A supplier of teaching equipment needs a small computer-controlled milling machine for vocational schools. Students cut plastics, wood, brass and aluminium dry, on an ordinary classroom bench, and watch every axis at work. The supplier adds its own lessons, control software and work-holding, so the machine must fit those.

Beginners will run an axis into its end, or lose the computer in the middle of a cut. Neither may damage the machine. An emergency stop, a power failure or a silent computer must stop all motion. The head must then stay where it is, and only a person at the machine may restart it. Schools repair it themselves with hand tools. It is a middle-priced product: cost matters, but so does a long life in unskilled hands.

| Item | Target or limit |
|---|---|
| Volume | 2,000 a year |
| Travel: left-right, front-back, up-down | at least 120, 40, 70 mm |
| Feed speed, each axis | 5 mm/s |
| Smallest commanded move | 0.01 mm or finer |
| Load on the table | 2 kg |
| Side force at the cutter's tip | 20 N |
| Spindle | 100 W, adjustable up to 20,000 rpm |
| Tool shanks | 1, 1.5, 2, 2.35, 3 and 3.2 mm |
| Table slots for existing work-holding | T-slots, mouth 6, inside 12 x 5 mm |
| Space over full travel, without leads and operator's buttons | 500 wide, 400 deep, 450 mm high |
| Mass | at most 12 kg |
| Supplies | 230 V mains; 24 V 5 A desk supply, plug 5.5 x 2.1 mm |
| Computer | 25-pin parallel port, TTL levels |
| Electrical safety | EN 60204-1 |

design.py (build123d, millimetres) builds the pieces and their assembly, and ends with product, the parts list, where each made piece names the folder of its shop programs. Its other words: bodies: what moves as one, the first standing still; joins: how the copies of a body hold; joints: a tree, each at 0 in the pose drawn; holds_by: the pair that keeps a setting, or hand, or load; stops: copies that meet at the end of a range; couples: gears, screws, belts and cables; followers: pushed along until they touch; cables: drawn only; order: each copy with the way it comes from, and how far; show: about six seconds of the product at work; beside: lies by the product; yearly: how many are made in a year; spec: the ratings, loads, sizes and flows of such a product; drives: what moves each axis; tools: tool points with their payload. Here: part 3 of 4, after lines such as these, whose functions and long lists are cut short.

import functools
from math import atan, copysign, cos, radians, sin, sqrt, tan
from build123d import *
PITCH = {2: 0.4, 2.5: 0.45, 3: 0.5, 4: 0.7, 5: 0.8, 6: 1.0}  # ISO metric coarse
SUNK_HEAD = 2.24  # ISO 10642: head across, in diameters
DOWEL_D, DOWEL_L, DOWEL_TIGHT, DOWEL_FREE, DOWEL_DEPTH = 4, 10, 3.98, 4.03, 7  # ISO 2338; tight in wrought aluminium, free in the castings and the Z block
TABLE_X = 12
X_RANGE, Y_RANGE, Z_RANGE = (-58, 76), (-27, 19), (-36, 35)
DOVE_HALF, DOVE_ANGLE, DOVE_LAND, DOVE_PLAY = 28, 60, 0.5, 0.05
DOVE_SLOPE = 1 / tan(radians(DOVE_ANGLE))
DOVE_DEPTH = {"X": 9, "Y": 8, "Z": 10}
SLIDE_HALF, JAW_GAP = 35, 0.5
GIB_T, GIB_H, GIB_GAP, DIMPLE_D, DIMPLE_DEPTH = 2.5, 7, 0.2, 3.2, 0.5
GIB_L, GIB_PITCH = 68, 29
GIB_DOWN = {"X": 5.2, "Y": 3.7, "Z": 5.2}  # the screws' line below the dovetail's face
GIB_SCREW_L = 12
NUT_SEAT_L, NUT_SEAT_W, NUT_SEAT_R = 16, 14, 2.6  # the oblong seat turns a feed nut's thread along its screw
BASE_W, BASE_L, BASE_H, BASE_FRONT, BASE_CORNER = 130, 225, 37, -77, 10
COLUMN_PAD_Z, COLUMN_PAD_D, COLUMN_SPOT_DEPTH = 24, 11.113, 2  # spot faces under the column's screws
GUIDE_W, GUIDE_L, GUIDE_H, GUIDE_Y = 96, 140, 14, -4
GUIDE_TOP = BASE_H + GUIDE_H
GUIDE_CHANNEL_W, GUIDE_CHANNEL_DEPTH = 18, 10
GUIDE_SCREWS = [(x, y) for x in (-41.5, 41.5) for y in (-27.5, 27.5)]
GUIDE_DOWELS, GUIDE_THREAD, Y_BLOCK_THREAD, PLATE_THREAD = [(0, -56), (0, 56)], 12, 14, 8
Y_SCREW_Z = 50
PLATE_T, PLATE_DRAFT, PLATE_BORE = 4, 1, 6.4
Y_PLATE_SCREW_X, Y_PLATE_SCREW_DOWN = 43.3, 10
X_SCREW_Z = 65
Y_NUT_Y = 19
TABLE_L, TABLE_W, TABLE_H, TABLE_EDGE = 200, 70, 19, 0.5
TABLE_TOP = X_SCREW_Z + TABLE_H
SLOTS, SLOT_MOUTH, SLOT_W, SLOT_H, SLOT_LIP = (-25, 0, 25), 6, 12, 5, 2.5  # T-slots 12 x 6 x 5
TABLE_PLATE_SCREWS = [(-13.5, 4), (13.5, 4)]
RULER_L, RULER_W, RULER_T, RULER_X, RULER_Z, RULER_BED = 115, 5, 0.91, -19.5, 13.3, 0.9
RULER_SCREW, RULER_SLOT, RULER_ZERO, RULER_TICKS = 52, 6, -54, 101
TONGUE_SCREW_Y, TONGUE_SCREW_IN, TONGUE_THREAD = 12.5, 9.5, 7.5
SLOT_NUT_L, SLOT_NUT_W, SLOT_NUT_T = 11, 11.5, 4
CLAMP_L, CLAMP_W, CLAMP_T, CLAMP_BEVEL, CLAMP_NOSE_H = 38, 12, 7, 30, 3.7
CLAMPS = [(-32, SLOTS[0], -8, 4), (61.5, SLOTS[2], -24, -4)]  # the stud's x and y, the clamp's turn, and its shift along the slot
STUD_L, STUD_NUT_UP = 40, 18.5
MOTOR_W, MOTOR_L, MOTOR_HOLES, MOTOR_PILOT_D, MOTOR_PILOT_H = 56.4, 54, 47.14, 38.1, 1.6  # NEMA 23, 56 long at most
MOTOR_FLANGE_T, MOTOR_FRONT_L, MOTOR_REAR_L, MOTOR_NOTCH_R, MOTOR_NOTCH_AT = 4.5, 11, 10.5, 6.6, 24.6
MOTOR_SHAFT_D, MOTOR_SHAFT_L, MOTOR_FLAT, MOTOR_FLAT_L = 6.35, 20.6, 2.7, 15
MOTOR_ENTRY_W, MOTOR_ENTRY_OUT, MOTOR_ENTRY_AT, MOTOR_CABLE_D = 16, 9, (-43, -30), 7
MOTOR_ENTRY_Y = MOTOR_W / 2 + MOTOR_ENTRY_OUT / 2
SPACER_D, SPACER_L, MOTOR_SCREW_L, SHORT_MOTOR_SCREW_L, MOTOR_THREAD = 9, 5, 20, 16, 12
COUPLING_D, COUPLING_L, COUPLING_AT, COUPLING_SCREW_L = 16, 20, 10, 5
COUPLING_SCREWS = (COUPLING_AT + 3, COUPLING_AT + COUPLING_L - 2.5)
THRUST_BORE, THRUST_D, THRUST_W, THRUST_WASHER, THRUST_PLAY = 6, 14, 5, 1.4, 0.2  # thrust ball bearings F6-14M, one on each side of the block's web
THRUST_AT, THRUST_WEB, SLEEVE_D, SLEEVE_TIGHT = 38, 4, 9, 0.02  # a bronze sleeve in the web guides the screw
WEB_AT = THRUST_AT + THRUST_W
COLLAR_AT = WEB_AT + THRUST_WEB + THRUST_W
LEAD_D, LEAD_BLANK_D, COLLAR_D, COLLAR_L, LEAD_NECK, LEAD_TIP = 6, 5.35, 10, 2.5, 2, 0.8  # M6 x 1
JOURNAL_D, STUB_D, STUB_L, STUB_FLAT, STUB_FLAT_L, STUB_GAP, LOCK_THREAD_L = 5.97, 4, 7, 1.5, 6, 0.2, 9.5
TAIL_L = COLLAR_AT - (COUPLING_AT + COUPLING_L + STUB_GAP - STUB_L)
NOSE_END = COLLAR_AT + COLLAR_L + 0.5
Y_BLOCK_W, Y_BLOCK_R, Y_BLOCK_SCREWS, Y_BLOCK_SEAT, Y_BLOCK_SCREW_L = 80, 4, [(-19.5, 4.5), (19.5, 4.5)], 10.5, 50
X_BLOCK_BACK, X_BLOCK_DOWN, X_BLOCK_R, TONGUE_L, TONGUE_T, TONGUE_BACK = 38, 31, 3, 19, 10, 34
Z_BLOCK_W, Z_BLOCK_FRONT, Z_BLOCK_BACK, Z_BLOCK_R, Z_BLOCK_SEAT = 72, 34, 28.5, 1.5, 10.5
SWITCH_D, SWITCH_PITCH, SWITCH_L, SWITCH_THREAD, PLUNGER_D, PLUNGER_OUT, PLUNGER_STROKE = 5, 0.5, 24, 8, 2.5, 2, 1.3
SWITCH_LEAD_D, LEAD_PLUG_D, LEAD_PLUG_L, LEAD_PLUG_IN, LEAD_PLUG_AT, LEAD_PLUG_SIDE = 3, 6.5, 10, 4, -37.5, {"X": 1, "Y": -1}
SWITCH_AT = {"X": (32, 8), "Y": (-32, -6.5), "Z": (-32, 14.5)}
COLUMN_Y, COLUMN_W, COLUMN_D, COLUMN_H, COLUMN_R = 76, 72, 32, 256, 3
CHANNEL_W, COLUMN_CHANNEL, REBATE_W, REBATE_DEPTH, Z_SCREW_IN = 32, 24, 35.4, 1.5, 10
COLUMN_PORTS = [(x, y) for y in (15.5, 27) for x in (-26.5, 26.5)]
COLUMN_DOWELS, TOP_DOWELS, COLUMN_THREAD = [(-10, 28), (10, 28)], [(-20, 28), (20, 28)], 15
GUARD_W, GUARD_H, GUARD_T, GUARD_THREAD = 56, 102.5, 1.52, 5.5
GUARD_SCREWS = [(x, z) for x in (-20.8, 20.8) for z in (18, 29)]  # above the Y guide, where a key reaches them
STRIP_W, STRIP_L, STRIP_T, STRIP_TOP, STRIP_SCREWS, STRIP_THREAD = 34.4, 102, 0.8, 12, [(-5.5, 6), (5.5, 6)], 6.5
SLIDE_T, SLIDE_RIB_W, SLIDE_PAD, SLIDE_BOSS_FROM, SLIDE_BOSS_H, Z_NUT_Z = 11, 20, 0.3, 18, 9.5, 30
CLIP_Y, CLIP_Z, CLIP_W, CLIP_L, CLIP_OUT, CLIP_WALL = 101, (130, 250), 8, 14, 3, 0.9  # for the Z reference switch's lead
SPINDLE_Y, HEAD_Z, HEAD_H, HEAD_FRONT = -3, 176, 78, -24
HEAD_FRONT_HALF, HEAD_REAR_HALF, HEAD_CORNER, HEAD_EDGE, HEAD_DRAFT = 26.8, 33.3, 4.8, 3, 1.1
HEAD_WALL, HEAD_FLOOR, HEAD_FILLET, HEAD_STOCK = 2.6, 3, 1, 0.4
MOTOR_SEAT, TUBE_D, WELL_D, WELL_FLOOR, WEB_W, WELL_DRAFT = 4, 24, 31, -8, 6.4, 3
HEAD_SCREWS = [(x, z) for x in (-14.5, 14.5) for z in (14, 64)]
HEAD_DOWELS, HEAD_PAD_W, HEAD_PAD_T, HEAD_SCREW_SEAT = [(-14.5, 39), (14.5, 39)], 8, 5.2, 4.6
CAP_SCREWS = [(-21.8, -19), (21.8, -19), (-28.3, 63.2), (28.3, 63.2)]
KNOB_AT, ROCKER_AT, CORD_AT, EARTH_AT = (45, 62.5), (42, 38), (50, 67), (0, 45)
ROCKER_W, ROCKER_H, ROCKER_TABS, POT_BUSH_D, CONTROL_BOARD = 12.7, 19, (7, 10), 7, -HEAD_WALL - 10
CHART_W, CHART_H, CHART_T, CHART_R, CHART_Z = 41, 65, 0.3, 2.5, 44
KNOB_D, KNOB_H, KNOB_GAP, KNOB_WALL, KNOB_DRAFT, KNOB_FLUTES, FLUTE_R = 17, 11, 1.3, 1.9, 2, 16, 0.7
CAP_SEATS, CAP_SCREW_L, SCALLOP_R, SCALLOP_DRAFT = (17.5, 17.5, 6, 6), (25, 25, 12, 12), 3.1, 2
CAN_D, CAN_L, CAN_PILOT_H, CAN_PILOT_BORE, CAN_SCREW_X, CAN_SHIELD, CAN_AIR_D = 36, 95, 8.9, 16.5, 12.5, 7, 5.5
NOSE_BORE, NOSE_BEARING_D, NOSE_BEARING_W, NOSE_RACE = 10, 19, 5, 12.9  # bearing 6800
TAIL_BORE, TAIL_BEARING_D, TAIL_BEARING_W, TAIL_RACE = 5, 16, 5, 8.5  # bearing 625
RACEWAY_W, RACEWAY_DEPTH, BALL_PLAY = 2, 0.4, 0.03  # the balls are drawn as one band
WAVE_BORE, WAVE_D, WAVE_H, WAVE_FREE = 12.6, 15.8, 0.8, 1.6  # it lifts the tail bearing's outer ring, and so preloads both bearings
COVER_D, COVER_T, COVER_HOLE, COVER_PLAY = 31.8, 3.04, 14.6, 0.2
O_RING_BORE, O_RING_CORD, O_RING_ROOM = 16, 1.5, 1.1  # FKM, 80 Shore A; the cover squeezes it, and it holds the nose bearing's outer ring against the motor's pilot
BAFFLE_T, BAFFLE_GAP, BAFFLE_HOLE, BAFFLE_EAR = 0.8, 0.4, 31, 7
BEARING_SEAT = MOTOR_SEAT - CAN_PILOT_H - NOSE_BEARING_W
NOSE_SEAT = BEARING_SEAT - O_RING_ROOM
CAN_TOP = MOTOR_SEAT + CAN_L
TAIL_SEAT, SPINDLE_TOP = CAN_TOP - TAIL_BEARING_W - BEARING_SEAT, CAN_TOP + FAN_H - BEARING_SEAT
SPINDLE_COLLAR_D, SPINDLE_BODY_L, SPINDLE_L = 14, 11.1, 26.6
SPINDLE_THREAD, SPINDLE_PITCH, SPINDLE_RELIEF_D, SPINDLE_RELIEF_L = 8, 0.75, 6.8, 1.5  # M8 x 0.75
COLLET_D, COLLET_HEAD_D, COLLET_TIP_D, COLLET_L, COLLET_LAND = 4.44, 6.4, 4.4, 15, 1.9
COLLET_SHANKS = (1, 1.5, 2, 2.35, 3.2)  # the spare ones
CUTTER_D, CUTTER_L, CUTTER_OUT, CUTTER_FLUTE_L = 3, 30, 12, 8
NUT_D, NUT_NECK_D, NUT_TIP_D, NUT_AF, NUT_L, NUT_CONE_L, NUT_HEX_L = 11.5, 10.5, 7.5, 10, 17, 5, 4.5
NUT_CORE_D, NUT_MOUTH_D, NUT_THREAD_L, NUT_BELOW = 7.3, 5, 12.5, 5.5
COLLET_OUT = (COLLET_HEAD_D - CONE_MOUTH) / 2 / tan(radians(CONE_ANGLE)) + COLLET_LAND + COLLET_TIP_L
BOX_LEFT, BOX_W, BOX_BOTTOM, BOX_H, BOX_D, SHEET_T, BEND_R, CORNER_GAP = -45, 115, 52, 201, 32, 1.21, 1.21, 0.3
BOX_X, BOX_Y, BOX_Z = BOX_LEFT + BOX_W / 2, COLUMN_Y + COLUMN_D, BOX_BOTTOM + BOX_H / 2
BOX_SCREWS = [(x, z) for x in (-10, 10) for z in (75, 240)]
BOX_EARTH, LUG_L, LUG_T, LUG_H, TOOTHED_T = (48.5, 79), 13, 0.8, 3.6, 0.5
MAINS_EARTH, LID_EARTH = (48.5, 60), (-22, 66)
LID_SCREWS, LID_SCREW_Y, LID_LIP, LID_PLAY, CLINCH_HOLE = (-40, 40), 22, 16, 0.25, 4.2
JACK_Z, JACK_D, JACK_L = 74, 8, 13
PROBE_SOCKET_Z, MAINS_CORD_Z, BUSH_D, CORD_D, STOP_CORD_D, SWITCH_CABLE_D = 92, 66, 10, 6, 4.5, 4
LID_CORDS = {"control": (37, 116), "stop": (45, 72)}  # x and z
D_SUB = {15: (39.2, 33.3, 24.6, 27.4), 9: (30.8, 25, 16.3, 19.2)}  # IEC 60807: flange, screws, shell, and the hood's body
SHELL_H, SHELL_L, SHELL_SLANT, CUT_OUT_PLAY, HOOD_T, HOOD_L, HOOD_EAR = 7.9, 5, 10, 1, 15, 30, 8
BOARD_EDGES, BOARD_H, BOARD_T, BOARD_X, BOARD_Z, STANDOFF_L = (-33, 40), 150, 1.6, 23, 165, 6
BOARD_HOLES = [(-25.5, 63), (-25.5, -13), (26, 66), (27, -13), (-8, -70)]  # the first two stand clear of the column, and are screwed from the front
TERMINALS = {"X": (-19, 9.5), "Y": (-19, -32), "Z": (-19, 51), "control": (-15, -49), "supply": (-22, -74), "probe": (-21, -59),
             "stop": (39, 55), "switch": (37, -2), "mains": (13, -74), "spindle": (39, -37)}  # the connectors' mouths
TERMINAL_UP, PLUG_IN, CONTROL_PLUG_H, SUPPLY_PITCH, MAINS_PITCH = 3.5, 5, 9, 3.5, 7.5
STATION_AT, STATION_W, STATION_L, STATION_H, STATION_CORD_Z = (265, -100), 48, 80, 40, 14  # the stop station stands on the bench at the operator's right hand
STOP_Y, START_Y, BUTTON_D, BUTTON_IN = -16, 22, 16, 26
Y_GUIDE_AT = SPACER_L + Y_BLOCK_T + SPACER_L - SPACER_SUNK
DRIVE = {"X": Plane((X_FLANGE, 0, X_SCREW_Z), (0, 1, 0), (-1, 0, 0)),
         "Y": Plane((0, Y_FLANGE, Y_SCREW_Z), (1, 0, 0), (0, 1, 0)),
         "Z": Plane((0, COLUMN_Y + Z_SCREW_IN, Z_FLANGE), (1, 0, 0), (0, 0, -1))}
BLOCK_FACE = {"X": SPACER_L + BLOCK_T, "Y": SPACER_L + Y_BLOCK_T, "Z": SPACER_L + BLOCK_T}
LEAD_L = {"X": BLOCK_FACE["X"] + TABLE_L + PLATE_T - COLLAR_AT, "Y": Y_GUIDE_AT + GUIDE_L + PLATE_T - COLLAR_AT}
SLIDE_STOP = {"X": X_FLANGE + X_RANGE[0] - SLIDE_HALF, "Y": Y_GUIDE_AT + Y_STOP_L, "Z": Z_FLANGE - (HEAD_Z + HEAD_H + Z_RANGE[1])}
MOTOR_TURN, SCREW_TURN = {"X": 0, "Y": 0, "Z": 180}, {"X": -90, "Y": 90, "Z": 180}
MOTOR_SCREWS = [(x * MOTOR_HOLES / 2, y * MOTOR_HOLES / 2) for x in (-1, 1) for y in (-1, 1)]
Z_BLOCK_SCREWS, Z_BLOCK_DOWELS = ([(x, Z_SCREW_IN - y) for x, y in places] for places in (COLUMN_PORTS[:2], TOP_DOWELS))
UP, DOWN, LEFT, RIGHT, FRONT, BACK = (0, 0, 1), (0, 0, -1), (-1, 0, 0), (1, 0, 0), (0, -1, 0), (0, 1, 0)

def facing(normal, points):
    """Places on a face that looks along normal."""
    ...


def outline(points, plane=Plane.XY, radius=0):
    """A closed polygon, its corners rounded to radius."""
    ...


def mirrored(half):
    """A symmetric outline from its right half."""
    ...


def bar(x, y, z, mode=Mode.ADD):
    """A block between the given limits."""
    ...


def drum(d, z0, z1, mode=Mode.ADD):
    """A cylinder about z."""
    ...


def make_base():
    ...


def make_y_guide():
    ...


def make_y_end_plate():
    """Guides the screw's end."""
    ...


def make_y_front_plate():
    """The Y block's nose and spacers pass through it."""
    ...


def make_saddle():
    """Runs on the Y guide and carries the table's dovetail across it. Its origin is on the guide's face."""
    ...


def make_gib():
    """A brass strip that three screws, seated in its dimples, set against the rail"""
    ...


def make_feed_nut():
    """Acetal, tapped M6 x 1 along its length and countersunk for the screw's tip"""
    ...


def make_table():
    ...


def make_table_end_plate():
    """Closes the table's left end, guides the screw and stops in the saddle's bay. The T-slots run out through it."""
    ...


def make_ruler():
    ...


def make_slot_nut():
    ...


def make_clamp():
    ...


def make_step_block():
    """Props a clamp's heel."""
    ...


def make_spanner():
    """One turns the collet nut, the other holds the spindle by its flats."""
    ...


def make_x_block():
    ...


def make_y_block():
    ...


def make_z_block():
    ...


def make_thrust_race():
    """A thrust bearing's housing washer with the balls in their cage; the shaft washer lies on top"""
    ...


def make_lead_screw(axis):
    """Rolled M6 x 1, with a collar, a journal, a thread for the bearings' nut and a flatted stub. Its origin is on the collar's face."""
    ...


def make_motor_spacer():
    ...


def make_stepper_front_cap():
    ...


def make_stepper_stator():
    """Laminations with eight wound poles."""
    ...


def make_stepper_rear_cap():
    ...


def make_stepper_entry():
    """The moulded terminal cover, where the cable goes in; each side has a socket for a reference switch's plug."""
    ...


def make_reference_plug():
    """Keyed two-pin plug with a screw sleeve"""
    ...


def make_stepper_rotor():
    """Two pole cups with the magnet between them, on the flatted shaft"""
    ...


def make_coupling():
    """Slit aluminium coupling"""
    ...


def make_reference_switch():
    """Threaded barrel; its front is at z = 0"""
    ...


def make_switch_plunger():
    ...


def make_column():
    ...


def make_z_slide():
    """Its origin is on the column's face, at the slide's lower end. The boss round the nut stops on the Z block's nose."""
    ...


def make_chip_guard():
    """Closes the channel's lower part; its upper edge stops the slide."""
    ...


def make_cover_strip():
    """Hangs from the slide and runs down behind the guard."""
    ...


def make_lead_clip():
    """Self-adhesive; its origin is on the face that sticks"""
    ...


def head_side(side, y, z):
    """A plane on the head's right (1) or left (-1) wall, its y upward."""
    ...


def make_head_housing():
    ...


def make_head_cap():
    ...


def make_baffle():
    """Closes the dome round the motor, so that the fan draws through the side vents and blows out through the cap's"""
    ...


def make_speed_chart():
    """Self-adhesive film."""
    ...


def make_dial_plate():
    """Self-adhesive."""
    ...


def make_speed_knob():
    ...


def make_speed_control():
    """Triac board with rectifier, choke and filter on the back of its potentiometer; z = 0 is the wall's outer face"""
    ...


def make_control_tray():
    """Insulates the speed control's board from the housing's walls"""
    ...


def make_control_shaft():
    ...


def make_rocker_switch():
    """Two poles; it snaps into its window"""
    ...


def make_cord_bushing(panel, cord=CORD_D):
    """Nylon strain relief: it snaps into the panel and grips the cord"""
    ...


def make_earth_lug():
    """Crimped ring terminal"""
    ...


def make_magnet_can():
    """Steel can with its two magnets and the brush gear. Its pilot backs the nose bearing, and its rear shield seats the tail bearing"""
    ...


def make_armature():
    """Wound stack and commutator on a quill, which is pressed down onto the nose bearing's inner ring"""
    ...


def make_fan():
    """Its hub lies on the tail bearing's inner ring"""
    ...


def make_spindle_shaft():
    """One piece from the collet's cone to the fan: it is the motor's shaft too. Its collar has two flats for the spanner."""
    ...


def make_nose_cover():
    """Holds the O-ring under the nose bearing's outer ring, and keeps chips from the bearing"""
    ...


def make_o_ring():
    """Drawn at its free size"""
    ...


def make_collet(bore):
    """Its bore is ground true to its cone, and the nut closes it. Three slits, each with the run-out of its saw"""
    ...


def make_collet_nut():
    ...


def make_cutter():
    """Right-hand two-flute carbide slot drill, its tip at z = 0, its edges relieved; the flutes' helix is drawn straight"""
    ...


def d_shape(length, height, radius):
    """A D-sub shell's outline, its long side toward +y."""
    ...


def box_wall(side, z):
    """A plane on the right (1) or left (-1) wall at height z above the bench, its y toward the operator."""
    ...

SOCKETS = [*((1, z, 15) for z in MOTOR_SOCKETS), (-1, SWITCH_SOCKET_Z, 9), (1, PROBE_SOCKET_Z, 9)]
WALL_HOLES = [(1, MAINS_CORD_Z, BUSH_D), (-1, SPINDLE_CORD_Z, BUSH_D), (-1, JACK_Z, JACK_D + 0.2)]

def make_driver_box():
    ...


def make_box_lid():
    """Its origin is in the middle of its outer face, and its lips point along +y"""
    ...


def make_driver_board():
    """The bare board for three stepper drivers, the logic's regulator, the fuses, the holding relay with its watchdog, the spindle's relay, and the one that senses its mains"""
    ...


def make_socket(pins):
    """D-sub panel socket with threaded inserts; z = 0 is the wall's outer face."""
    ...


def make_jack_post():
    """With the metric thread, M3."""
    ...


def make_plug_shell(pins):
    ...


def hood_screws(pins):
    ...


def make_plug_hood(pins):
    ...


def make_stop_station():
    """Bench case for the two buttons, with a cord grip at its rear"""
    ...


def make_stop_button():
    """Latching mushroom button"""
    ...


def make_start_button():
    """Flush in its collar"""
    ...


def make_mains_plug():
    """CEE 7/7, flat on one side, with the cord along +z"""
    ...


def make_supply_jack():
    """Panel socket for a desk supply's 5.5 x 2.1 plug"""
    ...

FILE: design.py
def make_control_plug():
    """Moulded 25-pin D-sub plug for the computer's parallel port"""
    with BuildPart() as plug:
        extrude(outline(mirrored([(26.5, -38), (26.5, -22), (8, 0)]), Plane.XZ, 2), HOOD_T / 2, both=True)
        extrude(Pos(0, 0, -38) * d_shape(39, SHELL_H + 1, 2), -6)
        drum(CORD_D, -10, 0, Mode.SUBTRACT)
    return plug.part


# ================================================================ standard parts
def shank(m, length, top=0):
    tip = 0.12 * m
    return [(m / 2, top), (m / 2, tip - length), (m / 2 - tip, -length), (0, -length)]


def hex_socket(across, top, depth):
    with BuildSketch(Plane.XY.offset(top)) as sketch:
        RegularPolygon(across / 2, 6, major_radius=False)
    extrude(sketch.sketch, -depth, mode=Mode.SUBTRACT)


def make_cap_screw(m, length):
    """ISO 4762"""
    head, key = {3: (5.5, 2.5), 4: (7, 3), 5: (8.5, 4)}[m]
    with BuildPart() as screw:
        revolve(outline([(0, m), (head / 2 - m / 12, m), (head / 2, 0.9 * m), (head / 2, 0), *shank(m, length)], Plane.XZ), Axis.Z)
        hex_socket(key, m, 0.55 * m)
    return screw.part


def make_button_screw(m, length):
    """ISO 7380"""
    head, high, key = {3: (5.7, 1.65, 2), 4: (7.6, 2.2, 2.5), 5: (9.5, 2.75, 3)}[m]
    with BuildPart() as screw:
        with BuildSketch(Plane.XZ):
            with BuildLine():
                Polyline((head / 2, 0.15 * high), (head / 2, 0), *shank(m, length), (0, high), (head / 4.5, high))
                RadiusArc((head / 4.5, high), (head / 2, 0.15 * high), 0.6 * head)
            make_face()
        revolve(axis=Axis.Z)
        hex_socket(key, high, 0.6 * high)
    return screw.part


def make_pan_screw(m, length):
    """ISO 7045"""
    head, high = {2: (4, 1.6), 3: (5.6, 2.4), 4: (8, 3.1)}[m]
    with BuildPart() as screw:
        revolve(outline([(0, high), (head / 2, high), (head / 2, 0), *shank(m, length)], Plane.XZ), Axis.Z)
        fillet(screw.edges().sort_by(Axis.Z)[-1], 0.55 * high)
        with PolarLocations(0, 2, angular_range=180):
            bar((-0.27 * head, 0.27 * head), (-0.06 * head, 0.06 * head), (0.45 * high, high), Mode.SUBTRACT)
    return screw.part


def make_sunk_screw(m, length):
    """ISO 10642"""
    head = SUNK_HEAD * m
    with BuildPart() as screw:
        revolve(outline([(0, 0), (head / 2, 0), *shank(m, length, (m - head) / 2)], Plane.XZ), Axis.Z)
        hex_socket({3: 2, 4: 2.5}[m], 0, 0.44 * m)
    return screw.part


def make_hexagon_screw(length):
    """ISO 4017 M3"""
    with BuildPart() as screw:
        add(make_nut(3, 5.5, 2))
        revolve(outline([(0, 2), (1.5, 2), *shank(3, length)], Plane.XZ), Axis.Z)
    return screw.part


def make_set_screw(m, length):
    """ISO 4026"""
    with BuildPart() as screw:
        revolve(outline([(0, 0), *shank(m, length)], Plane.XZ), Axis.Z)
        hex_socket(m / 2, 0, 2)
    return screw.part


def make_stud():
    with BuildPart() as stud:
        drum(5, -STUD_L, 0)
        chamfer(stud.edges().filter_by(GeomType.CIRCLE), 0.6)
    return stud.part


def make_nut(m, across, high):
    """ISO 4032 and ISO 4035"""
    corner = across / sqrt(3)
    cut = min((corner - across / 2) * 0.8, high / 4)
    with BuildPart() as nut:
        revolve(outline([(m / 2, 0), (across / 2, 0), (corner, cut), (corner, high - cut), (across / 2, high), (m / 2, high)], Plane.XZ), Axis.Z)
        with BuildSketch():
            RegularPolygon(across / 2, 6, major_radius=False)
        extrude(amount=high, mode=Mode.INTERSECT)
    return nut.part


def make_ring(bore, outside, high):
    """Washers, sleeves and standoffs."""
    with BuildPart() as ring:
        drum(outside, 0, high)
        drum(bore, 0, high, Mode.SUBTRACT)
    return ring.part


def make_toothed_washer():
    """DIN 6797 A, pressed flat."""
    with BuildPart() as washer:
        add(make_ring(4.3, 8, TOOTHED_T))
        with PolarLocations(4, 8):
            bar((-0.9, 0.9), (-0.5, 0.5), (0, TOOTHED_T), Mode.SUBTRACT)
    return washer.part


def make_inner_ring(bore, race, width):
    """race: its outside."""
    with BuildPart() as ring:
        drum(race, 0, width)
        drum(race, (width - RACEWAY_W) / 2, (width + RACEWAY_W) / 2, Mode.SUBTRACT)
        drum(race - 2 * RACEWAY_DEPTH, 0, width)
        drum(bore, 0, width, Mode.SUBTRACT)
    return ring.part


def make_outer_ring(race, outside, width):
    """With its shields, and its balls, which run in the inner ring's raceway."""
    with BuildPart() as ring:
        drum(outside, 0, width)
        drum(outside - 2.6, 0, width, Mode.SUBTRACT)
        drum(outside - 2, 0.3, width - 0.3)
        drum(race + 2 * BALL_PLAY, 0, width, Mode.SUBTRACT)
        drum(outside - 2, (width - RACEWAY_W) / 2 + BALL_PLAY, (width + RACEWAY_W) / 2 - BALL_PLAY)
        drum(race + 2 * (BALL_PLAY - RACEWAY_DEPTH), 0, width, Mode.SUBTRACT)
    return ring.part


def make_lock_nut():
    """ISO 7040 M6"""
    with BuildPart() as nut:
        add(make_nut(LEAD_D, 10, 5.2))
        revolve(outline([(LEAD_D / 2, 5.2), (4.7, 5.2), (4, 7), (LEAD_D / 2, 7)], Plane.XZ), Axis.Z)
    return nut.part


def make_dowel():
    with BuildPart() as pin:
        drum(DOWEL_D, 0, DOWEL_L)
        chamfer(pin.edges().filter_by(GeomType.CIRCLE), 0.4)
    return pin.part


def make_clinch_nut():
    with BuildPart() as nut:
        drum(6.3, 0, 1.5)
        drum(CLINCH_HOLE, -0.9, 0)
        drum(3, -1, 2, Mode.SUBTRACT)
    return nut.part


# ================================================================ where the pieces stand
AXES = ("X", "Y", "Z")
AT_DRIVE = {axis: Location(plane) for axis, plane in DRIVE.items()}
AT_MOTOR = {axis: AT_DRIVE[axis] * Rot(0, 0, MOTOR_TURN[axis]) for axis in AXES}
AT_SCREW = {axis: AT_DRIVE[axis] * Rot(0, 0, SCREW_TURN[axis]) for axis in AXES}
AT_SWITCH = {axis: AT_DRIVE[axis] * Pos(*SWITCH_AT[axis], SLIDE_STOP[axis] - PLUNGER_OUT / 2) for axis in AXES}
AT_LEAD_PLUG = {axis: AT_MOTOR[axis] * Pos(side * MOTOR_ENTRY_W / 2, MOTOR_ENTRY_Y, LEAD_PLUG_AT) * Rot(0, side * 90, 0) for axis, side in LEAD_PLUG_SIDE.items()}
AT_GUIDE, AT_TABLE = Pos(0, GUIDE_Y, GUIDE_TOP), Pos(TABLE_X, 0, X_SCREW_Z)
AT_COLUMN, AT_SLIDE, AT_HEAD = Pos(0, COLUMN_Y, BASE_H), Pos(0, COLUMN_Y, HEAD_Z), Pos(0, SPINDLE_Y, HEAD_Z)
AT_BOX = Pos(BOX_X, BOX_Y, BOX_Z)
AT_BOARD = Location(Plane((BOARD_X, BOX_Y + STANDOFF_L, BOARD_Z), LEFT, BACK))
AT_KNOB, AT_ROCKER, AT_CORD = (AT_HEAD * Location(head_side(side, *at)) for side, at in ((1, KNOB_AT), (-1, ROCKER_AT), (-1, CORD_AT)))
AT_NOSE, AT_COVER = AT_HEAD * Pos(0, 0, BEARING_SEAT), AT_HEAD * Pos(0, 0, NOSE_SEAT)
AT_CAN_TOP, AT_TAIL = AT_HEAD * Pos(0, 0, CAN_TOP), AT_NOSE * Pos(0, 0, TAIL_SEAT)
AT_Y_PLATES = [AT_DRIVE["Y"] * Pos(0, 0, Y_GUIDE_AT - PLATE_T), AT_DRIVE["Y"] * Pos(0, 0, Y_GUIDE_AT + GUIDE_L + PLATE_T) * Rot(0, 180, 0)]
AT_TABLE_PLATE = AT_TABLE * Location(Plane((-TABLE_L / 2 - PLATE_T, 0, 0), BACK, RIGHT))
AT_RULER = AT_TABLE * Location(Plane((RULER_X, RULER_BED - TABLE_W / 2, RULER_Z), RIGHT, FRONT))
AT_GUARD = AT_COLUMN * Location(Plane.XZ)
AT_STRIP = AT_SLIDE * Location(Plane.XZ.offset(-SLIDE_PAD - STRIP_T))
AT_LID = AT_BOX * Pos(0, BOX_D, 0) * Rot(0, 0, 180)
AT_SOCKETS = [AT_BOX * Location(box_wall(side, z)) for side, z, _ in SOCKETS]
AT_BUSHES = [*(AT_BOX * Location(box_wall(side, z)) for side, z, _ in WALL_HOLES[:2]), *(Location(Plane((x, BOX_Y + BOX_D, z), RIGHT, BACK)) for x, z in LID_CORDS.values())]
AT_JACK, AT_STATION = AT_BOX * Location(box_wall(-1, JACK_Z)), Pos(*STATION_AT)
AT_EARTHS = [Location(Plane((MAINS_EARTH[0], BOX_Y, MAINS_EARTH[1]), LEFT, BACK)), AT_HEAD * Pos(*EARTH_AT, 0) * Rot(0, 0, -90),
             Location(Plane((LID_EARTH[0], BOX_Y + BOX_D, LID_EARTH[1]), UP, FRONT)), Location(Plane((BOX_EARTH[0], BOX_Y, BOX_EARTH[1]), LEFT, BACK))]
# On each earth screw: a toothed washer on bare metal, a lug and a nut. The mains' earth has a screw to itself; the box's other screw has two lugs, to head and lid.
AT_TOOTHED = [place * Pos(0, 0, wall) for place, wall in zip(AT_EARTHS, (SHEET_T, HEAD_FLOOR, SHEET_T, SHEET_T))]
AT_LUGS = [place * Pos(0, 0, TOOTHED_T) for place in AT_TOOTHED]
AT_LUGS.append(AT_LUGS[-1] * Pos(0, 0, LUG_T) * Rot(0, 0, -45))
AT_EARTH_NUTS = [place * Pos(0, 0, LUG_T) for place in (*AT_LUGS[:3], AT_LUGS[-1])]
AT_CHART = AT_HEAD * Pos(0, HEAD_FRONT + (HEAD_H - CHART_Z) * tan(radians(HEAD_DRAFT)), CHART_Z) * Rot(90 + HEAD_DRAFT, 0, 0)
FLANK = {axis: DOVE_HALF + DOVE_PLAY - GIB_DOWN[axis] * DOVE_SLOPE for axis in AXES}
AT_GIB = {"X": Location(Plane((0, -FLANK["X"], X_SCREW_Z + GIB_DOWN["X"]), FRONT, RIGHT)),
          "Y": Location(Plane((-FLANK["Y"], 0, GUIDE_TOP - GIB_DOWN["Y"]), LEFT, BACK)),
          "Z": Location(Plane((-FLANK["Z"], COLUMN_Y + GIB_DOWN["Z"], HEAD_Z + HEAD_H / 2), LEFT, UP))}
AT_FEED_NUTS = [Pos(0, 0, X_SCREW_Z), Location(Plane((0, Y_NUT_Y, Y_SCREW_Z), BACK, DOWN)), Location(Plane((0, COLUMN_Y + Z_SCREW_IN, HEAD_Z + Z_NUT_Z), UP, BACK))]
PLUGS = {"control": (142, 152, HOOD_T / 2, 90), "mains": (150, 105, 16, 90)}  # they lie on the bench behind the X motor
AT_PLUG = {name: Pos(x, y, z) * Rot(0, 0, turn) * Rot(90, 0, 0) for name, (x, y, z, turn) in PLUGS.items()}
SPANNERS_AT, STEP_BLOCKS_AT, COLLETS_AT = [(-121, -4, 3), (-84, -26, 0)], [(-104, 52), (-88, 52)], (-106, 45, 6)  # x, y and turn or pitch
FLIP = Rot(180, 0, 0)
AT_THRUST = [Pos(0, 0, WEB_AT) * FLIP, Pos(0, 0, WEB_AT + THRUST_WEB)]  # each bearing, from the web outward
TIP_Z = HEAD_Z + BEARING_SEAT - SPINDLE_L - NUT_BELOW - CUTTER_OUT


def gib_screws(axis, out):
    return [AT_GIB[axis] * Pos(out, 0, k * GIB_PITCH) * Rot(0, 90, 0) for k in (-1, 0, 1)]


def lid_places(inward):
    return [Pos(BOX_X + x, BOX_Y + LID_SCREW_Y, BOX_Z + end * (BOX_H / 2 - inward)) * (Rot() if end > 0 else FLIP) for end in (1, -1) for x in LID_SCREWS]


if __name__ == "__main__":
    dowel, long_gib, feed_nut, spacer = make_dowel(), make_gib(), make_feed_nut(), make_motor_spacer()
    front_cap, stator, rear_cap, rotor, coupling = make_stepper_front_cap(), make_stepper_stator(), make_stepper_rear_cap(), make_stepper_rotor(), make_coupling()

    entry, short_motor_screw, lock_washer = make_stepper_entry(), make_pan_screw(4, SHORT_MOTOR_SCREW_L), make_toothed_washer()
    short_screw, switch, plunger, slot_nut, clamp, stud, step_block = make_lead_screw("Y"), make_reference_switch(), make_switch_plunger(), make_slot_nut(), make_clamp(), make_stud(), make_step_block()
    inner_ring, outer_ring, lock_nut = make_ring(THRUST_BORE, THRUST_D - THRUST_PLAY, THRUST_WASHER), make_thrust_race(), make_lock_nut()
    sleeve, lead_plug, through_screw = make_ring(THRUST_BORE, SLEEVE_D + SLEEVE_TIGHT, THRUST_WEB), make_reference_plug(), make_button_screw(3, 12)
    thin_nut, nut_m3, nut_m4, nut_m5 = make_nut(5, 8, 2.5), make_nut(3, 5.5, 2.4), make_nut(4, 7, 3.2), make_nut(5, 8, 4.7)
    clip, spanner, lid_screw = make_lead_clip(), make_spanner(), make_hexagon_screw(6)
    washer_m4, washer_m5, standoff, clinch_nut = make_ring(4.3, 9, 0.8), make_ring(5.3, 10, 1), make_ring(3, CLINCH_HOLE, STANDOFF_L), make_clinch_nut()
    guide_screw, plate_screw, gib_screw, set_screw = make_button_screw(4, 16), make_pan_screw(3, 10), make_set_screw(3, GIB_SCREW_L), make_set_screw(3, COUPLING_SCREW_L)
    motor_screw, y_block_screw, column_screw, head_screw = make_pan_screw(4, MOTOR_SCREW_L), make_cap_screw(4, Y_BLOCK_SCREW_L), make_cap_screw(5, 25), make_cap_screw(4, 12)
    tongue_screw, cover_screw = make_sunk_screw(4, 16), make_sunk_screw(3, 22)
    sheet_screw, box_screw, earth_screw = make_button_screw(3, 6), make_button_screw(4, 8), make_pan_screw(4, 10)
    front_screw, rear_screw, jack_screw, hood_screw = make_pan_screw(3, CAP_SCREW_L[0]), make_cap_screw(3, CAP_SCREW_L[2]), make_pan_screw(3, 12), make_pan_screw(2, 10)
    socket, shell, hood, jack_post, bushing, lug = make_socket(15), make_plug_shell(15), make_plug_hood(15), make_jack_post(), make_cord_bushing(SHEET_T), make_earth_lug()
    small_socket, plugged = make_socket(9), [(place, pins) for place, (_, _, pins) in zip(AT_SOCKETS[:4], SOCKETS)]
    spare = [Pos(COLLETS_AT[0] + k * (COLLETS_AT[2] + 2), COLLETS_AT[1], COLLET_L) * FLIP for k in range(len(COLLET_SHANKS))]
    assembly = Compound(children=[
        Location() * make_base(),  # Base-1
        AT_GUIDE * make_y_guide(),  # Y guide-1
        *[Pos(x, y + GUIDE_Y, GUIDE_TOP - GUIDE_CHANNEL_DEPTH - DOWEL_L) * dowel for x, y in GUIDE_DOWELS],  # Dowel
        *[AT_COLUMN * Pos(x, y, -DOWEL_L / 2) * dowel for x, y in COLUMN_DOWELS],  # Dowel
        *[AT_SLIDE * place * dowel for place in facing(FRONT, [(x, DOWEL_L / 2 - SLIDE_T, z) for x, z in HEAD_DOWELS])],  # Dowel
        *[AT_COLUMN * Pos(x, y, COLUMN_H - DOWEL_L / 2) * dowel for x, y in TOP_DOWELS],  # Dowel
        *[AT_GUIDE * Pos(x, y, -DOVE_DEPTH["Y"]) * guide_screw for x, y in GUIDE_SCREWS],  # Guide screw
        AT_Y_PLATES[0] * make_y_front_plate(),  # Y front plate-1
        AT_Y_PLATES[1] * make_y_end_plate(),  # Y end plate-1
        *[place * Pos(x, Y_PLATE_SCREW_DOWN) * FLIP * plate_screw for place in AT_Y_PLATES for x in (-Y_PLATE_SCREW_X, Y_PLATE_SCREW_X)],  # End plate screw
        *[AT_Y_PLATES[1] * Pos(x, y) * FLIP * guide_screw for x, y in Y_BLOCK_SCREWS],  # Guide screw
        Pos(0, 0, GUIDE_TOP) * make_saddle(),  # Saddle-1
        *[place * feed_nut for place in AT_FEED_NUTS],  # Feed nut
        *[AT_GIB[axis] * long_gib for axis in AXES],  # Long gib
        *[place * gib_screw for axis in AXES for place in gib_screws(axis, GIB_T - DIMPLE_DEPTH + GIB_SCREW_L)],  # Gib screw
        *[place * nut_m3 for axis in AXES for place in gib_screws(axis, SLIDE_HALF - FLANK[axis])],  # Gib locknut
        AT_TABLE * make_table(),  # Table-1
        AT_TABLE_PLATE * make_table_end_plate(),  # Table end plate-1
        *[AT_TABLE_PLATE * Pos(x, y) * FLIP * plate_screw for x, y in TABLE_PLATE_SCREWS],  # End plate screw
        AT_RULER * make_ruler(),  # Ruler-1
        AT_RULER * Pos(RULER_SCREW, 0, RULER_T) * make_pan_screw(2, 4),  # Ruler screw-1
        *[Pos(x, y, TABLE_TOP - SLOT_LIP - SLOT_NUT_T) * slot_nut for x, y, _, _ in CLAMPS],  # Slot nut
        *[Pos(x, y, TABLE_TOP - SLOT_LIP - SLOT_NUT_T + STUD_L) * stud for x, y, _, _ in CLAMPS],  # Clamp stud
        *[Pos(x, y, TABLE_TOP) * Rot(0, 0, turn) * Pos(0, -shift) * clamp for x, y, turn, shift in CLAMPS],  # Clamp
        *[Pos(x, y, TABLE_TOP + CLAMP_T) * washer_m5 for x, y, _, _ in CLAMPS],  # Clamp washer
        *[Pos(x, y, TABLE_TOP + STUD_NUT_UP) * nut_m5 for x, y, _, _ in CLAMPS],  # Clamp nut
        AT_DRIVE["X"] * make_x_block(),  # X block-1
        AT_DRIVE["Y"] * make_y_block(),  # Y block-1
        AT_DRIVE["Z"] * make_z_block(),  # Z block-1
        *[AT_TABLE * Pos(TABLE_L / 2 - TONGUE_SCREW_IN, y, TABLE_H + TONGUE_T) * tongue_screw for y in (-TONGUE_SCREW_Y, TONGUE_SCREW_Y)],  # Tongue screw
        *[AT_DRIVE["Y"] * Pos(x, y, Y_BLOCK_SEAT) * FLIP * y_block_screw for x, y in Y_BLOCK_SCREWS],  # Y block screw
        *[AT_COLUMN * Pos(x, y, COLUMN_PAD_Z - BASE_H) * FLIP * column_screw for x, y in COLUMN_PORTS],  # Column screw
        *[AT_DRIVE["Z"] * Pos(x, y, Z_BLOCK_SEAT) * FLIP * column_screw for x, y in Z_BLOCK_SCREWS],  # Column screw
        AT_SCREW["X"] * Pos(0, 0, COLLAR_AT) * make_lead_screw("X"),  # Long lead screw-1
        *[AT_SCREW[axis] * Pos(0, 0, COLLAR_AT) * short_screw for axis in "YZ"],  # Short lead screw
        *[AT_SCREW[axis] * side * Pos(0, 0, THRUST_W - THRUST_WASHER) * inner_ring for axis in AXES for side in AT_THRUST],  # Thrust bearing inner ring
        *[AT_DRIVE[axis] * side * outer_ring for axis in AXES for side in AT_THRUST],  # Thrust bearing outer ring
        *[AT_DRIVE[axis] * Pos(0, 0, WEB_AT) * sleeve for axis in AXES],  # Screw sleeve
        *[AT_SCREW[axis] * Pos(0, 0, THRUST_AT) * FLIP * lock_nut for axis in AXES],  # Bearing nut
        *[AT_SCREW[axis] * coupling for axis in AXES],  # Coupling
        *[AT_SCREW[axis] * Pos(0, flat + COUPLING_SCREW_L, along) * Rot(-90, 0, 0) * set_screw for axis in AXES for along, flat in zip(COUPLING_SCREWS, (MOTOR_FLAT, STUB_FLAT))],  # Coupling screw
        *[AT_MOTOR[axis] * front_cap for axis in AXES],  # Stepper front cap
        *[AT_MOTOR[axis] * stator for axis in AXES],  # Stepper stator
        *[AT_MOTOR[axis] * rear_cap for axis in AXES],  # Stepper rear cap
        *[AT_MOTOR[axis] * entry for axis in AXES],  # Stepper cable entry
        *[AT_SCREW[axis] * rotor for axis in AXES],  # Stepper rotor
        *[AT_DRIVE[axis] * Pos(x, y) * spacer for axis in AXES for x, y in MOTOR_SCREWS],  # Motor spacer
        *[AT_DRIVE["Y"] * Pos(x, y, Y_GUIDE_AT - SPACER_L) * spacer for x, y in Y_BLOCK_SCREWS],  # Motor spacer
        *[AT_DRIVE[axis] * Pos(x, y, -MOTOR_FLANGE_T) * FLIP * washer_m4 for axis in AXES for x, y in MOTOR_SCREWS],  # Motor washer
        *[AT_DRIVE[axis] * Pos(x, y, -MOTOR_FLANGE_T - 0.8) * FLIP * motor_screw for axis in AXES for x, y in MOTOR_SCREWS if axis != "Z" or y < 0],  # Motor screw
        *[AT_DRIVE["Z"] * Pos(x, y, -MOTOR_FLANGE_T - 0.8) * FLIP * short_motor_screw for x, y in MOTOR_SCREWS if y > 0],  # Short motor screw
        *[AT_SWITCH[axis] * switch for axis in AXES],  # Reference switch
        *[AT_SWITCH[axis] * plunger for axis in AXES],  # Switch plunger
        *[AT_DRIVE[axis] * Pos(*SWITCH_AT[axis], BLOCK_FACE[axis]) * thin_nut for axis in AXES],  # Switch locknut
        *[place * lead_plug for place in AT_LEAD_PLUG.values()],  # Reference plug
        AT_COLUMN * make_column(),  # Column-1
        AT_GUARD * make_chip_guard(),  # Chip guard-1
        *[AT_GUARD * Pos(x, z, GUARD_T) * sheet_screw for x, z in GUARD_SCREWS],  # Sheet screw
        *[Location(Plane((-COLUMN_W / 2, CLIP_Y, z), FRONT, LEFT)) * clip for z in CLIP_Z],  # Lead clip
        AT_SLIDE * make_z_slide(),  # Z slide-1
        AT_STRIP * make_cover_strip(),  # Cover strip-1
        *[AT_STRIP * Pos(x, z) * FLIP * sheet_screw for x, z in STRIP_SCREWS],  # Sheet screw
        AT_HEAD * make_head_housing(),  # Head housing-1
        *[AT_SLIDE * place * head_screw for place in facing(BACK, [(x, -HEAD_SCREW_SEAT, z) for x, z in HEAD_SCREWS])],  # Head screw
        AT_HEAD * Pos(0, 0, HEAD_H) * make_head_cap(),  # Head cap-1
        *[AT_HEAD * Pos(x, y, HEAD_H + CAP_SEATS[0]) * front_screw for x, y in CAP_SCREWS[:2]],  # Front cap screw
        *[AT_HEAD * Pos(x, y, HEAD_H + CAP_SEATS[2]) * rear_screw for x, y in CAP_SCREWS[2:]],  # Rear cap screw
        AT_CHART * make_speed_chart(),  # Speed chart-1
        AT_KNOB * make_dial_plate(),  # Dial plate-1
        AT_KNOB * make_speed_control(),  # Speed control-1
        AT_KNOB * make_control_shaft(),  # Speed control shaft-1
        AT_KNOB * make_control_tray(),  # Speed control tray-1
        AT_KNOB * make_nut(POT_BUSH_D, 10, 2),  # Speed control nut-1
        AT_KNOB * Pos(0, 0, KNOB_GAP) * make_speed_knob(),  # Speed knob-1
        AT_ROCKER * make_rocker_switch(),  # Spindle switch-1
        AT_CORD * make_cord_bushing(HEAD_WALL),  # Head cord bushing-1
        AT_HEAD * Pos(0, 0, MOTOR_SEAT) * make_magnet_can(),  # Spindle motor can-1
        AT_HEAD * Pos(0, 0, MOTOR_SEAT) * make_armature(),  # Spindle armature-1
        AT_NOSE * make_spindle_shaft(),  # Spindle shaft-1
        AT_NOSE * make_inner_ring(NOSE_BORE, NOSE_RACE, NOSE_BEARING_W),  # Nose bearing inner ring-1
        AT_NOSE * make_outer_ring(NOSE_RACE, NOSE_BEARING_D, NOSE_BEARING_W),  # Nose bearing outer ring-1
        AT_TAIL * make_inner_ring(TAIL_BORE, TAIL_RACE, TAIL_BEARING_W),  # Tail bearing inner ring-1
        AT_TAIL * make_outer_ring(TAIL_RACE, TAIL_BEARING_D, TAIL_BEARING_W),  # Tail bearing outer ring-1
        AT_TAIL * FLIP * make_ring(WAVE_BORE, WAVE_D, WAVE_H),  # Wave washer-1
        AT_CAN_TOP * make_fan(),  # Spindle fan-1
        AT_CAN_TOP * make_baffle(),  # Baffle-1
        AT_COVER * Pos(0, 0, O_RING_ROOM / 2) * make_o_ring(),  # Nose O-ring-1
        AT_COVER * FLIP * make_nose_cover(),  # Nose cover-1
        *[AT_COVER * Pos(x, 0, -COVER_T) * FLIP * cover_screw for x in (-CAN_SCREW_X, CAN_SCREW_X)],  # Spindle motor screw
        *[AT_CAN_TOP * Pos(x, 0, BAFFLE_T) * sheet_screw for x in (-CAN_SCREW_X, CAN_SCREW_X)],  # Sheet screw
        AT_NOSE * Pos(0, 0, -SPINDLE_L - COLLET_OUT) * make_collet(CUTTER_D),  # Collet-1
        AT_NOSE * Pos(0, 0, -SPINDLE_L - NUT_BELOW) * make_collet_nut(),  # Collet nut-1
        Pos(0, SPINDLE_Y, TIP_Z) * make_cutter(),  # Cutter-1
        AT_BOX * make_driver_box(),  # Driver box-1
        *[place * box_screw for place in facing(BACK, [(x, BOX_Y + SHEET_T, z) for x, z in BOX_SCREWS])],  # Box screw
        *[AT_BOARD * Pos(x, y, -STANDOFF_L) * standoff for x, y in BOARD_HOLES],  # Standoff
        AT_BOARD * make_driver_board(),  # Driver board-1
        *[AT_BOARD * Pos(x, y, BOARD_T) * sheet_screw for x, y in BOARD_HOLES[2:]],  # Board screw
        *[AT_BOARD * Pos(x, y, -STANDOFF_L) * FLIP * through_screw for x, y in BOARD_HOLES[:2]],  # Front board screw
        *[AT_BOARD * Pos(x, y, BOARD_T) * nut_m3 for x, y in BOARD_HOLES[:2]],  # Board nut
        AT_LID * make_box_lid(),  # Box lid-1
        *[place * FLIP * clinch_nut for place in lid_places(2 * SHEET_T + LID_PLAY)],  # Lid nut
        *[place * lid_screw for place in lid_places(0)],  # Lid screw
        *[place * FLIP * earth_screw for place in AT_EARTHS],  # Earth screw
        *[place * lug for place in AT_LUGS],  # Earth lug
        *[place * lock_washer for place in AT_TOOTHED],  # Toothed washer
        *[place * nut_m4 for place in AT_EARTH_NUTS],  # Earth nut
        *[place * socket for place in AT_SOCKETS[:3]],  # Motor socket
        *[place * shell for place in AT_SOCKETS[:3]],  # Motor plug
        *[place * hood for place in AT_SOCKETS[:3]],  # Motor plug hood
        *[place * small_socket for place in AT_SOCKETS[3:]],  # Switch socket
        AT_SOCKETS[3] * make_plug_shell(9),  # Switch plug-1
        AT_SOCKETS[3] * make_plug_hood(9),  # Switch plug hood-1
        *[place * Pos(side * D_SUB[pins][1] / 2, 0) * jack_post for place, (_, _, pins) in zip(AT_SOCKETS, SOCKETS) for side in (-1, 1)],  # Jack post
        *[place * Pos(side * D_SUB[pins][1] / 2, 0, SHELL_L + HOOD_EAR) * jack_screw for place, pins in plugged for side in (-1, 1)],  # Jack screw
        *[place * Pos(x, HOOD_T / 2 - 2, z) * Rot(-90, 0, 0) * hood_screw for place, pins in plugged for x, z in hood_screws(pins)],  # Hood screw
        *[place * bushing for place in AT_BUSHES[:3]],  # Box cord bushing
        AT_BUSHES[3] * make_cord_bushing(SHEET_T, STOP_CORD_D),  # Stop cord bushing-1
        AT_JACK * make_supply_jack(),  # Supply jack-1
        AT_JACK * Pos(0, 0, -SHEET_T) * FLIP * make_nut(JACK_D, 13, 4),  # Supply jack nut-1
        AT_STATION * make_stop_station(),  # Stop station-1
        AT_STATION * Pos(0, STOP_Y, STATION_H) * make_stop_button(),  # Stop button-1
        AT_STATION * Pos(0, START_Y, STATION_H) * make_start_button(),  # Start button-1
        AT_PLUG["control"] * make_control_plug(),  # Control plug-1
        AT_PLUG["mains"] * make_mains_plug(),  # Mains plug-1
        *[Pos(x, y) * Rot(0, 0, turn) * spanner for x, y, turn in SPANNERS_AT],  # Spanner
        *[Pos(x, y) * step_block for x, y in STEP_BLOCKS_AT],  # Step block
        spare[0] * make_collet(COLLET_SHANKS[0]),  # Collet 1 mm-1
        spare[1] * make_collet(COLLET_SHANKS[1]),  # Collet 1.5 mm-1
        spare[2] * make_collet(COLLET_SHANKS[2]),  # Collet 2 mm-1
        spare[3] * make_collet(COLLET_SHANKS[3]),  # Collet 2.35 mm-1
        spare[4] * make_collet(COLLET_SHANKS[4]),  # Collet 3.2 mm-1
    ])

# ================================================================ product
GREEN, BLACK, CHAMPAGNE, BRIGHT, YELLOW_ZINC = "#4f6433 paint", "#1b1b1d plastic", "#b9ab95 aluminium", "#c9cacc aluminium", "#b39b4e zinc steel"
BLACK_METAL, BLACK_POWDER, GREY = "#161618 aluminium", "#1d1e20 paint", "#9a9a98 plastic"
EXTRUDED, PLATE_STOCK, FILLED, SHEET = "aluminium 6063-T6", "aluminium 6061-T6", "PA6-GF30", "steel DC01"
STEPPER = "hybrid stepper motor FL57STH56-2006A, NEMA 23, 1.8 deg, 2 A, 0.9 N m"
SPINDLE_MOTOR = "hollow-shaft permanent-magnet DC motor 230 V 100 W, 20000 rpm, with thermal cut-out"
SPEED_CONTROL = "triac speed control 230 V 200 W with potentiometer, rectifier and filter, in its insulating tray"
THRUST_BEARING = "thrust ball bearing F6-14M, 6 x 14 x 5, static rating 1.7 kN"
PLUNGER_SWITCH = "plunger limit switch M5 x 0.5, 24 V 20 mA"
STOP_STATION = "stop station with latching emergency stop button (1 NC) and start button (1 NO), 24 V 5 A"


def copies(name, *numbers):
    return [f"{name}-{n}" for n in numbers]


def each(name, axis, count):
    """One axis's copies of a piece that all three have."""
    first = AXES.index(axis) * count + 1
    return copies(name, *range(first, first + count))


def made(folder, material, finish, **more):
    return {"folder": folder, "material": material, "finish": finish, **more}


def unit(name, material, finish, grams, **more):
    return {"bought": name, "material": material, "finish": finish, "grams": grams, **more}


def thread(male, d, pitch, start, end):
    return {"male": male, "d": d, "pitch": pitch, "from": list(start), "to": list(end)}


def put(what, way=None, travel=30, **more):
    step = {"put": [what] if isinstance(what, str) else what, **more}
    return {**step, "from": list(way), "travel": travel} if way else step


def spot(place, *point):
    return [round(v, 2) for v in (place * Pos(*point)).position]


def heading(place, *way):
    return [round(v, 4) for v in (place * Pos(*way)).position - place.position]


def lead_screw_threads(axis):
    return [thread(True, LEAD_D, PITCH[LEAD_D], (0, 0, LEAD_L[axis]), (0, 0, COLLAR_L + LEAD_NECK)),
            thread(True, LEAD_D, PITCH[LEAD_D], (0, 0, STUB_L - TAIL_L), (0, 0, STUB_L - TAIL_L + LOCK_THREAD_L))]


def socket_threads(pins):
    return [thread(False, 3, PITCH[3], (x, 0, -SHEET_T), (x, 0, -SHEET_T - 5)) for x in (-D_SUB[pins][1] / 2, D_SUB[pins][1] / 2)]


def hood_threads(pins):
    return [thread(False, 2, PITCH[2], (x, HOOD_T / 2 - 2, z), (x, 1 - HOOD_T / 2, z)) for x, z in hood_screws(pins)]


def drive_steps(axis, screw):
    """A lead screw with its bearings, coupling and reference switch in its block. A socket sets the locknut to a light preload before the coupling goes on."""
    ahead, side = DRIVE[axis].z_dir, heading(AT_SCREW[axis], 0, 1, 0)
    near, far = zip(each("Thrust bearing inner ring", axis, 2), each("Thrust bearing outer ring", axis, 2))
    return [{"group": f"{axis} drive", "steps": [
        put(f"{axis} block-1"), put(each("Screw sleeve", axis, 1), ahead), put(list(far), ahead), put(screw, ahead, TAIL_L + 10),
        put(list(near), -ahead, NOSE_END), put(each("Bearing nut", axis, 1), -ahead, NOSE_END),
        put(each("Coupling", axis, 1), -ahead, NOSE_END), put(each("Coupling screw", axis, 2)[1], side, 45),
        put([*each("Reference switch", axis, 1), *each("Switch plunger", axis, 1)], ahead), put(each("Switch locknut", axis, 1), ahead)]}]


def motor_steps(axis):
    behind, side = -DRIVE[axis].z_dir, heading(AT_SCREW[axis], 0, 1, 0)
    motor = [copy for part in ("front cap", "stator", "rear cap", "cable entry", "rotor") for copy in each(f"Stepper {part}", axis, 1)]
    screws = [*copies("Motor screw", 9, 10), *copies("Short motor screw", 1, 2)] if axis == "Z" else each("Motor screw", axis, 4)
    return [put(each("Motor spacer", axis, 4), behind, 10), put(motor, behind), put(each("Motor washer", axis, 4), behind, MOTOR_L),
            put(screws, behind, MOTOR_L + MOTOR_SCREW_L), put(each("Coupling screw", axis, 2)[0], side, 45)]


def gib_steps(axis, way, out):
    return [put(each("Long gib", axis, 1), way, GIB_L + TABLE_L), put(each("Gib screw", axis, 3), out, 20), put(each("Gib locknut", axis, 3), out, 10)]


def socket_steps(side, kind, numbers, posts):
    out = (side, 0, 0)
    return [put(copies(f"{kind} socket", *numbers), path=[[-side * 8, 0, 0], [0, 40, 0]]), put(copies("Jack post", *posts), out, 10)]


def plug_steps(side, kind, numbers, screws):
    out = (side, 0, 0)
    return [put([copy for part in ("plug", "plug hood") for copy in copies(f"{kind} {part}", n)], out, 20) for n in numbers] + [
        put(copies("Jack screw", *screws), out, 40), put(copies("Hood screw", *screws), FRONT, 14)]


def turning(axis, screw):
    return [screw, *each("Thrust bearing inner ring", axis, 2), *each("Bearing nut", axis, 1), *each("Coupling", axis, 1), *each("Coupling screw", axis, 2), *each("Stepper rotor", axis, 1)]


def cable(d, finish, *runs):
    """Each run is a body and its points; a point with a second vector has that direction, the others follow their neighbours."""
    stops = [(body, *(point if len(point) == 2 else (point, None))) for body, *points in runs for point in points]
    places = [Vector(*place) for _, place, _ in stops]
    ways = [Vector(*way) if way else (places[k + 1] - places[k]).normalized() + (places[k] - places[k - 1]).normalized() for k, (_, _, way) in enumerate(stops)]
    return {"d": d, "finish": finish, "through": [[body, [round(v, 2) for v in place], [round(v, 3) for v in way.normalized()]] for (body, _, _), place, way in zip(stops, places, ways)]}


def terminal(name, across=(0, 0)):
    return spot(AT_BOARD, TERMINALS[name][0] + across[0], TERMINALS[name][1] + across[1], BOARD_T + TERMINAL_UP)


def through(place, inside, outside):
    """A cord's two points in a bushing or hood, on its way out."""
    return [(spot(place, 0, 0, z), heading(place, 0, 0, 1)) for z in (inside, outside)]


def entering(place, outside, inside):
    return [(spot(place, 0, 0, z), heading(place, 0, 0, -1)) for z in (outside, inside)]


def motor_entry(axis):
    return [(spot(AT_MOTOR[axis], 0, MOTOR_ENTRY_Y, MOTOR_ENTRY_AT[1] + z), heading(AT_MOTOR[axis], 0, 0, -1)) for z in (3, -6)]

def switch_lead(axis, body):
    """From a reference switch, along its motor, to its plug in the motor's terminal cover."""
    (x, y), side = SWITCH_AT[axis], LEAD_PLUG_SIDE[axis]
    drive, back = AT_DRIVE[axis], heading(AT_DRIVE[axis], 0, 0, -1)
    return cable(SWITCH_LEAD_D, "black rubber", (body, (spot(AT_SWITCH[axis], 0, 0, -SWITCH_L), back), (spot(drive, x, y, -8), back), spot(drive, x + side, 22, LEAD_PLUG_AT + 12),
                                                 *entering(AT_LEAD_PLUG[axis], LEAD_PLUG_L + 2, LEAD_PLUG_L / 2)))


def lug_end(k, inward=1):
    return spot(AT_LUGS[k], LUG_L, 0, LUG_H / 2), heading(AT_LUGS[k], -inward, 0, 0)


def cord_core(x, y):
    return spot(AT_CORD, x, y, -HEAD_WALL - 4), heading(AT_CORD, 0, 0, -1)


def rocker_tab(x, y, inward=1):
    return spot(AT_ROCKER, x * ROCKER_TABS[0] / 2, y * ROCKER_TABS[1] / 2, -17), heading(AT_ROCKER, 0, 0, inward)


def control_pad(x, y):
    return spot(AT_KNOB, x, y, CONTROL_BOARD - BOARD_T), heading(AT_KNOB, 0, 0, 1)


BEIGE, RED, BROWN, BLUE, EARTH = "#dcc8a8 plastic", "red plastic", "#6b4226 plastic", "blue plastic", "#9ab83a plastic"
HOOD_END, BUSH_IN, SOCKET_IN, CORE_D, RIBBON_T = SHELL_L + HOOD_L, -SHEET_T - 4, -SHEET_T - 8, 1.8, 1.2
AT_X_HOOD, AT_Y_HOOD, AT_Z_HOOD, AT_SWITCH_HOOD, AT_PROBE = AT_SOCKETS
AT_MAINS_BUSH, AT_SPINDLE_BUSH, AT_CONTROL_BUSH, AT_STOP_BUSH = AT_BUSHES
AT_STATION_CORD = AT_STATION * facing(BACK, [(0, STATION_L / 2, STATION_CORD_Z)])[0]
SCREWS = {"X": "Long lead screw-1", "Y": "Short lead screw-1", "Z": "Short lead screw-2"}
SLIDES = {"X": ("saddle", "table", RIGHT, X_RANGE), "Y": ("frame", "saddle", BACK, Y_RANGE), "Z": ("frame", "head", UP, Z_RANGE)}
CARRIER = {"X": "table", "Y": "frame", "Z": "frame"}
EARTH_STACK = ("Toothed washer", "Earth lug", "Earth nut")
ACCESSORIES = [*copies("Spanner", 1, 2), *copies("Step block", 1, 2), *(f"Collet {shank_d} mm-1" for shank_d in COLLET_SHANKS)]

product = {
    "name": "Benchtop three-axis CNC micro mill",
    "yearly": 2000,
    "pieces": {
        "Base": made("base", "cast iron", GREEN),
        "Y guide": made("y_guide", EXTRUDED, CHAMPAGNE),
        "Y front plate": made("y_front_plate", FILLED, BLACK),
        "Y end plate": made("y_end_plate", FILLED, BLACK),
        "Saddle": made("saddle", PLATE_STOCK, GREEN),
        "Feed nut": made("feed_nut", "acetal (POM)", "white plastic", threads=[thread(False, LEAD_D, PITCH[LEAD_D], (-NUT_SEAT_L / 2, 0, 0), (NUT_SEAT_L / 2, 0, 0))]),
        "Long gib": made("long_gib", "brass C360", "brass"),
        "Table": made("table", EXTRUDED, CHAMPAGNE),
        "Table end plate": made("table_end_plate", FILLED, BLACK),
        "Ruler": made("ruler", "aluminium 5052-H32", BLACK_METAL),
        "Slot nut": made("slot_nut", "free-cutting steel 11SMnPb30", YELLOW_ZINC),
        "Clamp": made("clamp", "steel C45", "#75664e steel"),
        "Step block": made("step_block", "free-cutting steel 11SMnPb30", "#75664e steel"),
        "Spanner": made("spanner", "steel C45", "zinc steel"),
        "X block": made("x_block", PLATE_STOCK, BLACK_METAL),
        "Y block": made("y_block", PLATE_STOCK, BLACK_METAL),
        "Z block": made("z_block", PLATE_STOCK, BLACK_METAL),
        "Long lead screw": made("long_lead_screw", "bolt steel 23MnB4", "steel", threads=lead_screw_threads("X")),
        "Short lead screw": made("short_lead_screw", "bolt steel 23MnB4", "steel", threads=lead_screw_threads("Y")),
        "Motor spacer": made("motor_spacer", PLATE_STOCK, BRIGHT),
        "Column": made("column", EXTRUDED, CHAMPAGNE),
        "Chip guard": made("chip_guard", SHEET, BLACK_POWDER),
        "Z slide": made("z_slide", PLATE_STOCK, GREEN),
        "Cover strip": made("cover_strip", "PC", BLACK),
        "Head housing": made("head_housing", "aluminium A380", GREEN),
        "Head cap": made("head_cap", "PC-ABS V0", BLACK),
        "Baffle": made("baffle", "PC", BLACK),
        "Speed chart": made("speed_chart", "PET", BLACK),
        "Dial plate": made("dial_plate", "PC", BLACK),
        "Speed knob": made("speed_knob", "ABS", BLACK),
        "Spindle shaft": made("spindle_shaft", "alloy steel 42CrMo4", "#8a8172 steel",
                              threads=[thread(True, SPINDLE_THREAD, SPINDLE_PITCH, (0, 0, -SPINDLE_L), (0, 0, -SPINDLE_BODY_L - SPINDLE_RELIEF_L))]),
        "Nose cover": made("nose_cover", "mild steel S235", "zinc steel"),
        "Collet": made("collet", "alloy steel 42CrMo4", "steel", flexible=True),
        **{f"Collet {shank_d} mm": made(f"collet_{round(shank_d * 100)}", "alloy steel 42CrMo4", "steel") for shank_d in COLLET_SHANKS},
        "Collet nut": made("collet_nut", "alloy steel 42CrMo4", "blackened steel", threads=[thread(False, SPINDLE_THREAD, SPINDLE_PITCH, (0, 0, NUT_L), (0, 0, NUT_L - NUT_THREAD_L))]),
        "Driver box": made("driver_box", SHEET, BLACK_POWDER),
        "Box lid": made("box_lid", SHEET, BLACK_POWDER),
        "Driver board": made("driver_board", "FR4", "green plastic"),

        "Stepper front cap": unit(STEPPER, "aluminium A380", BRIGHT, 60),
        "Stepper stator": unit(STEPPER, "electrical steel M400-50A", "#2b2a29 paint", 410),
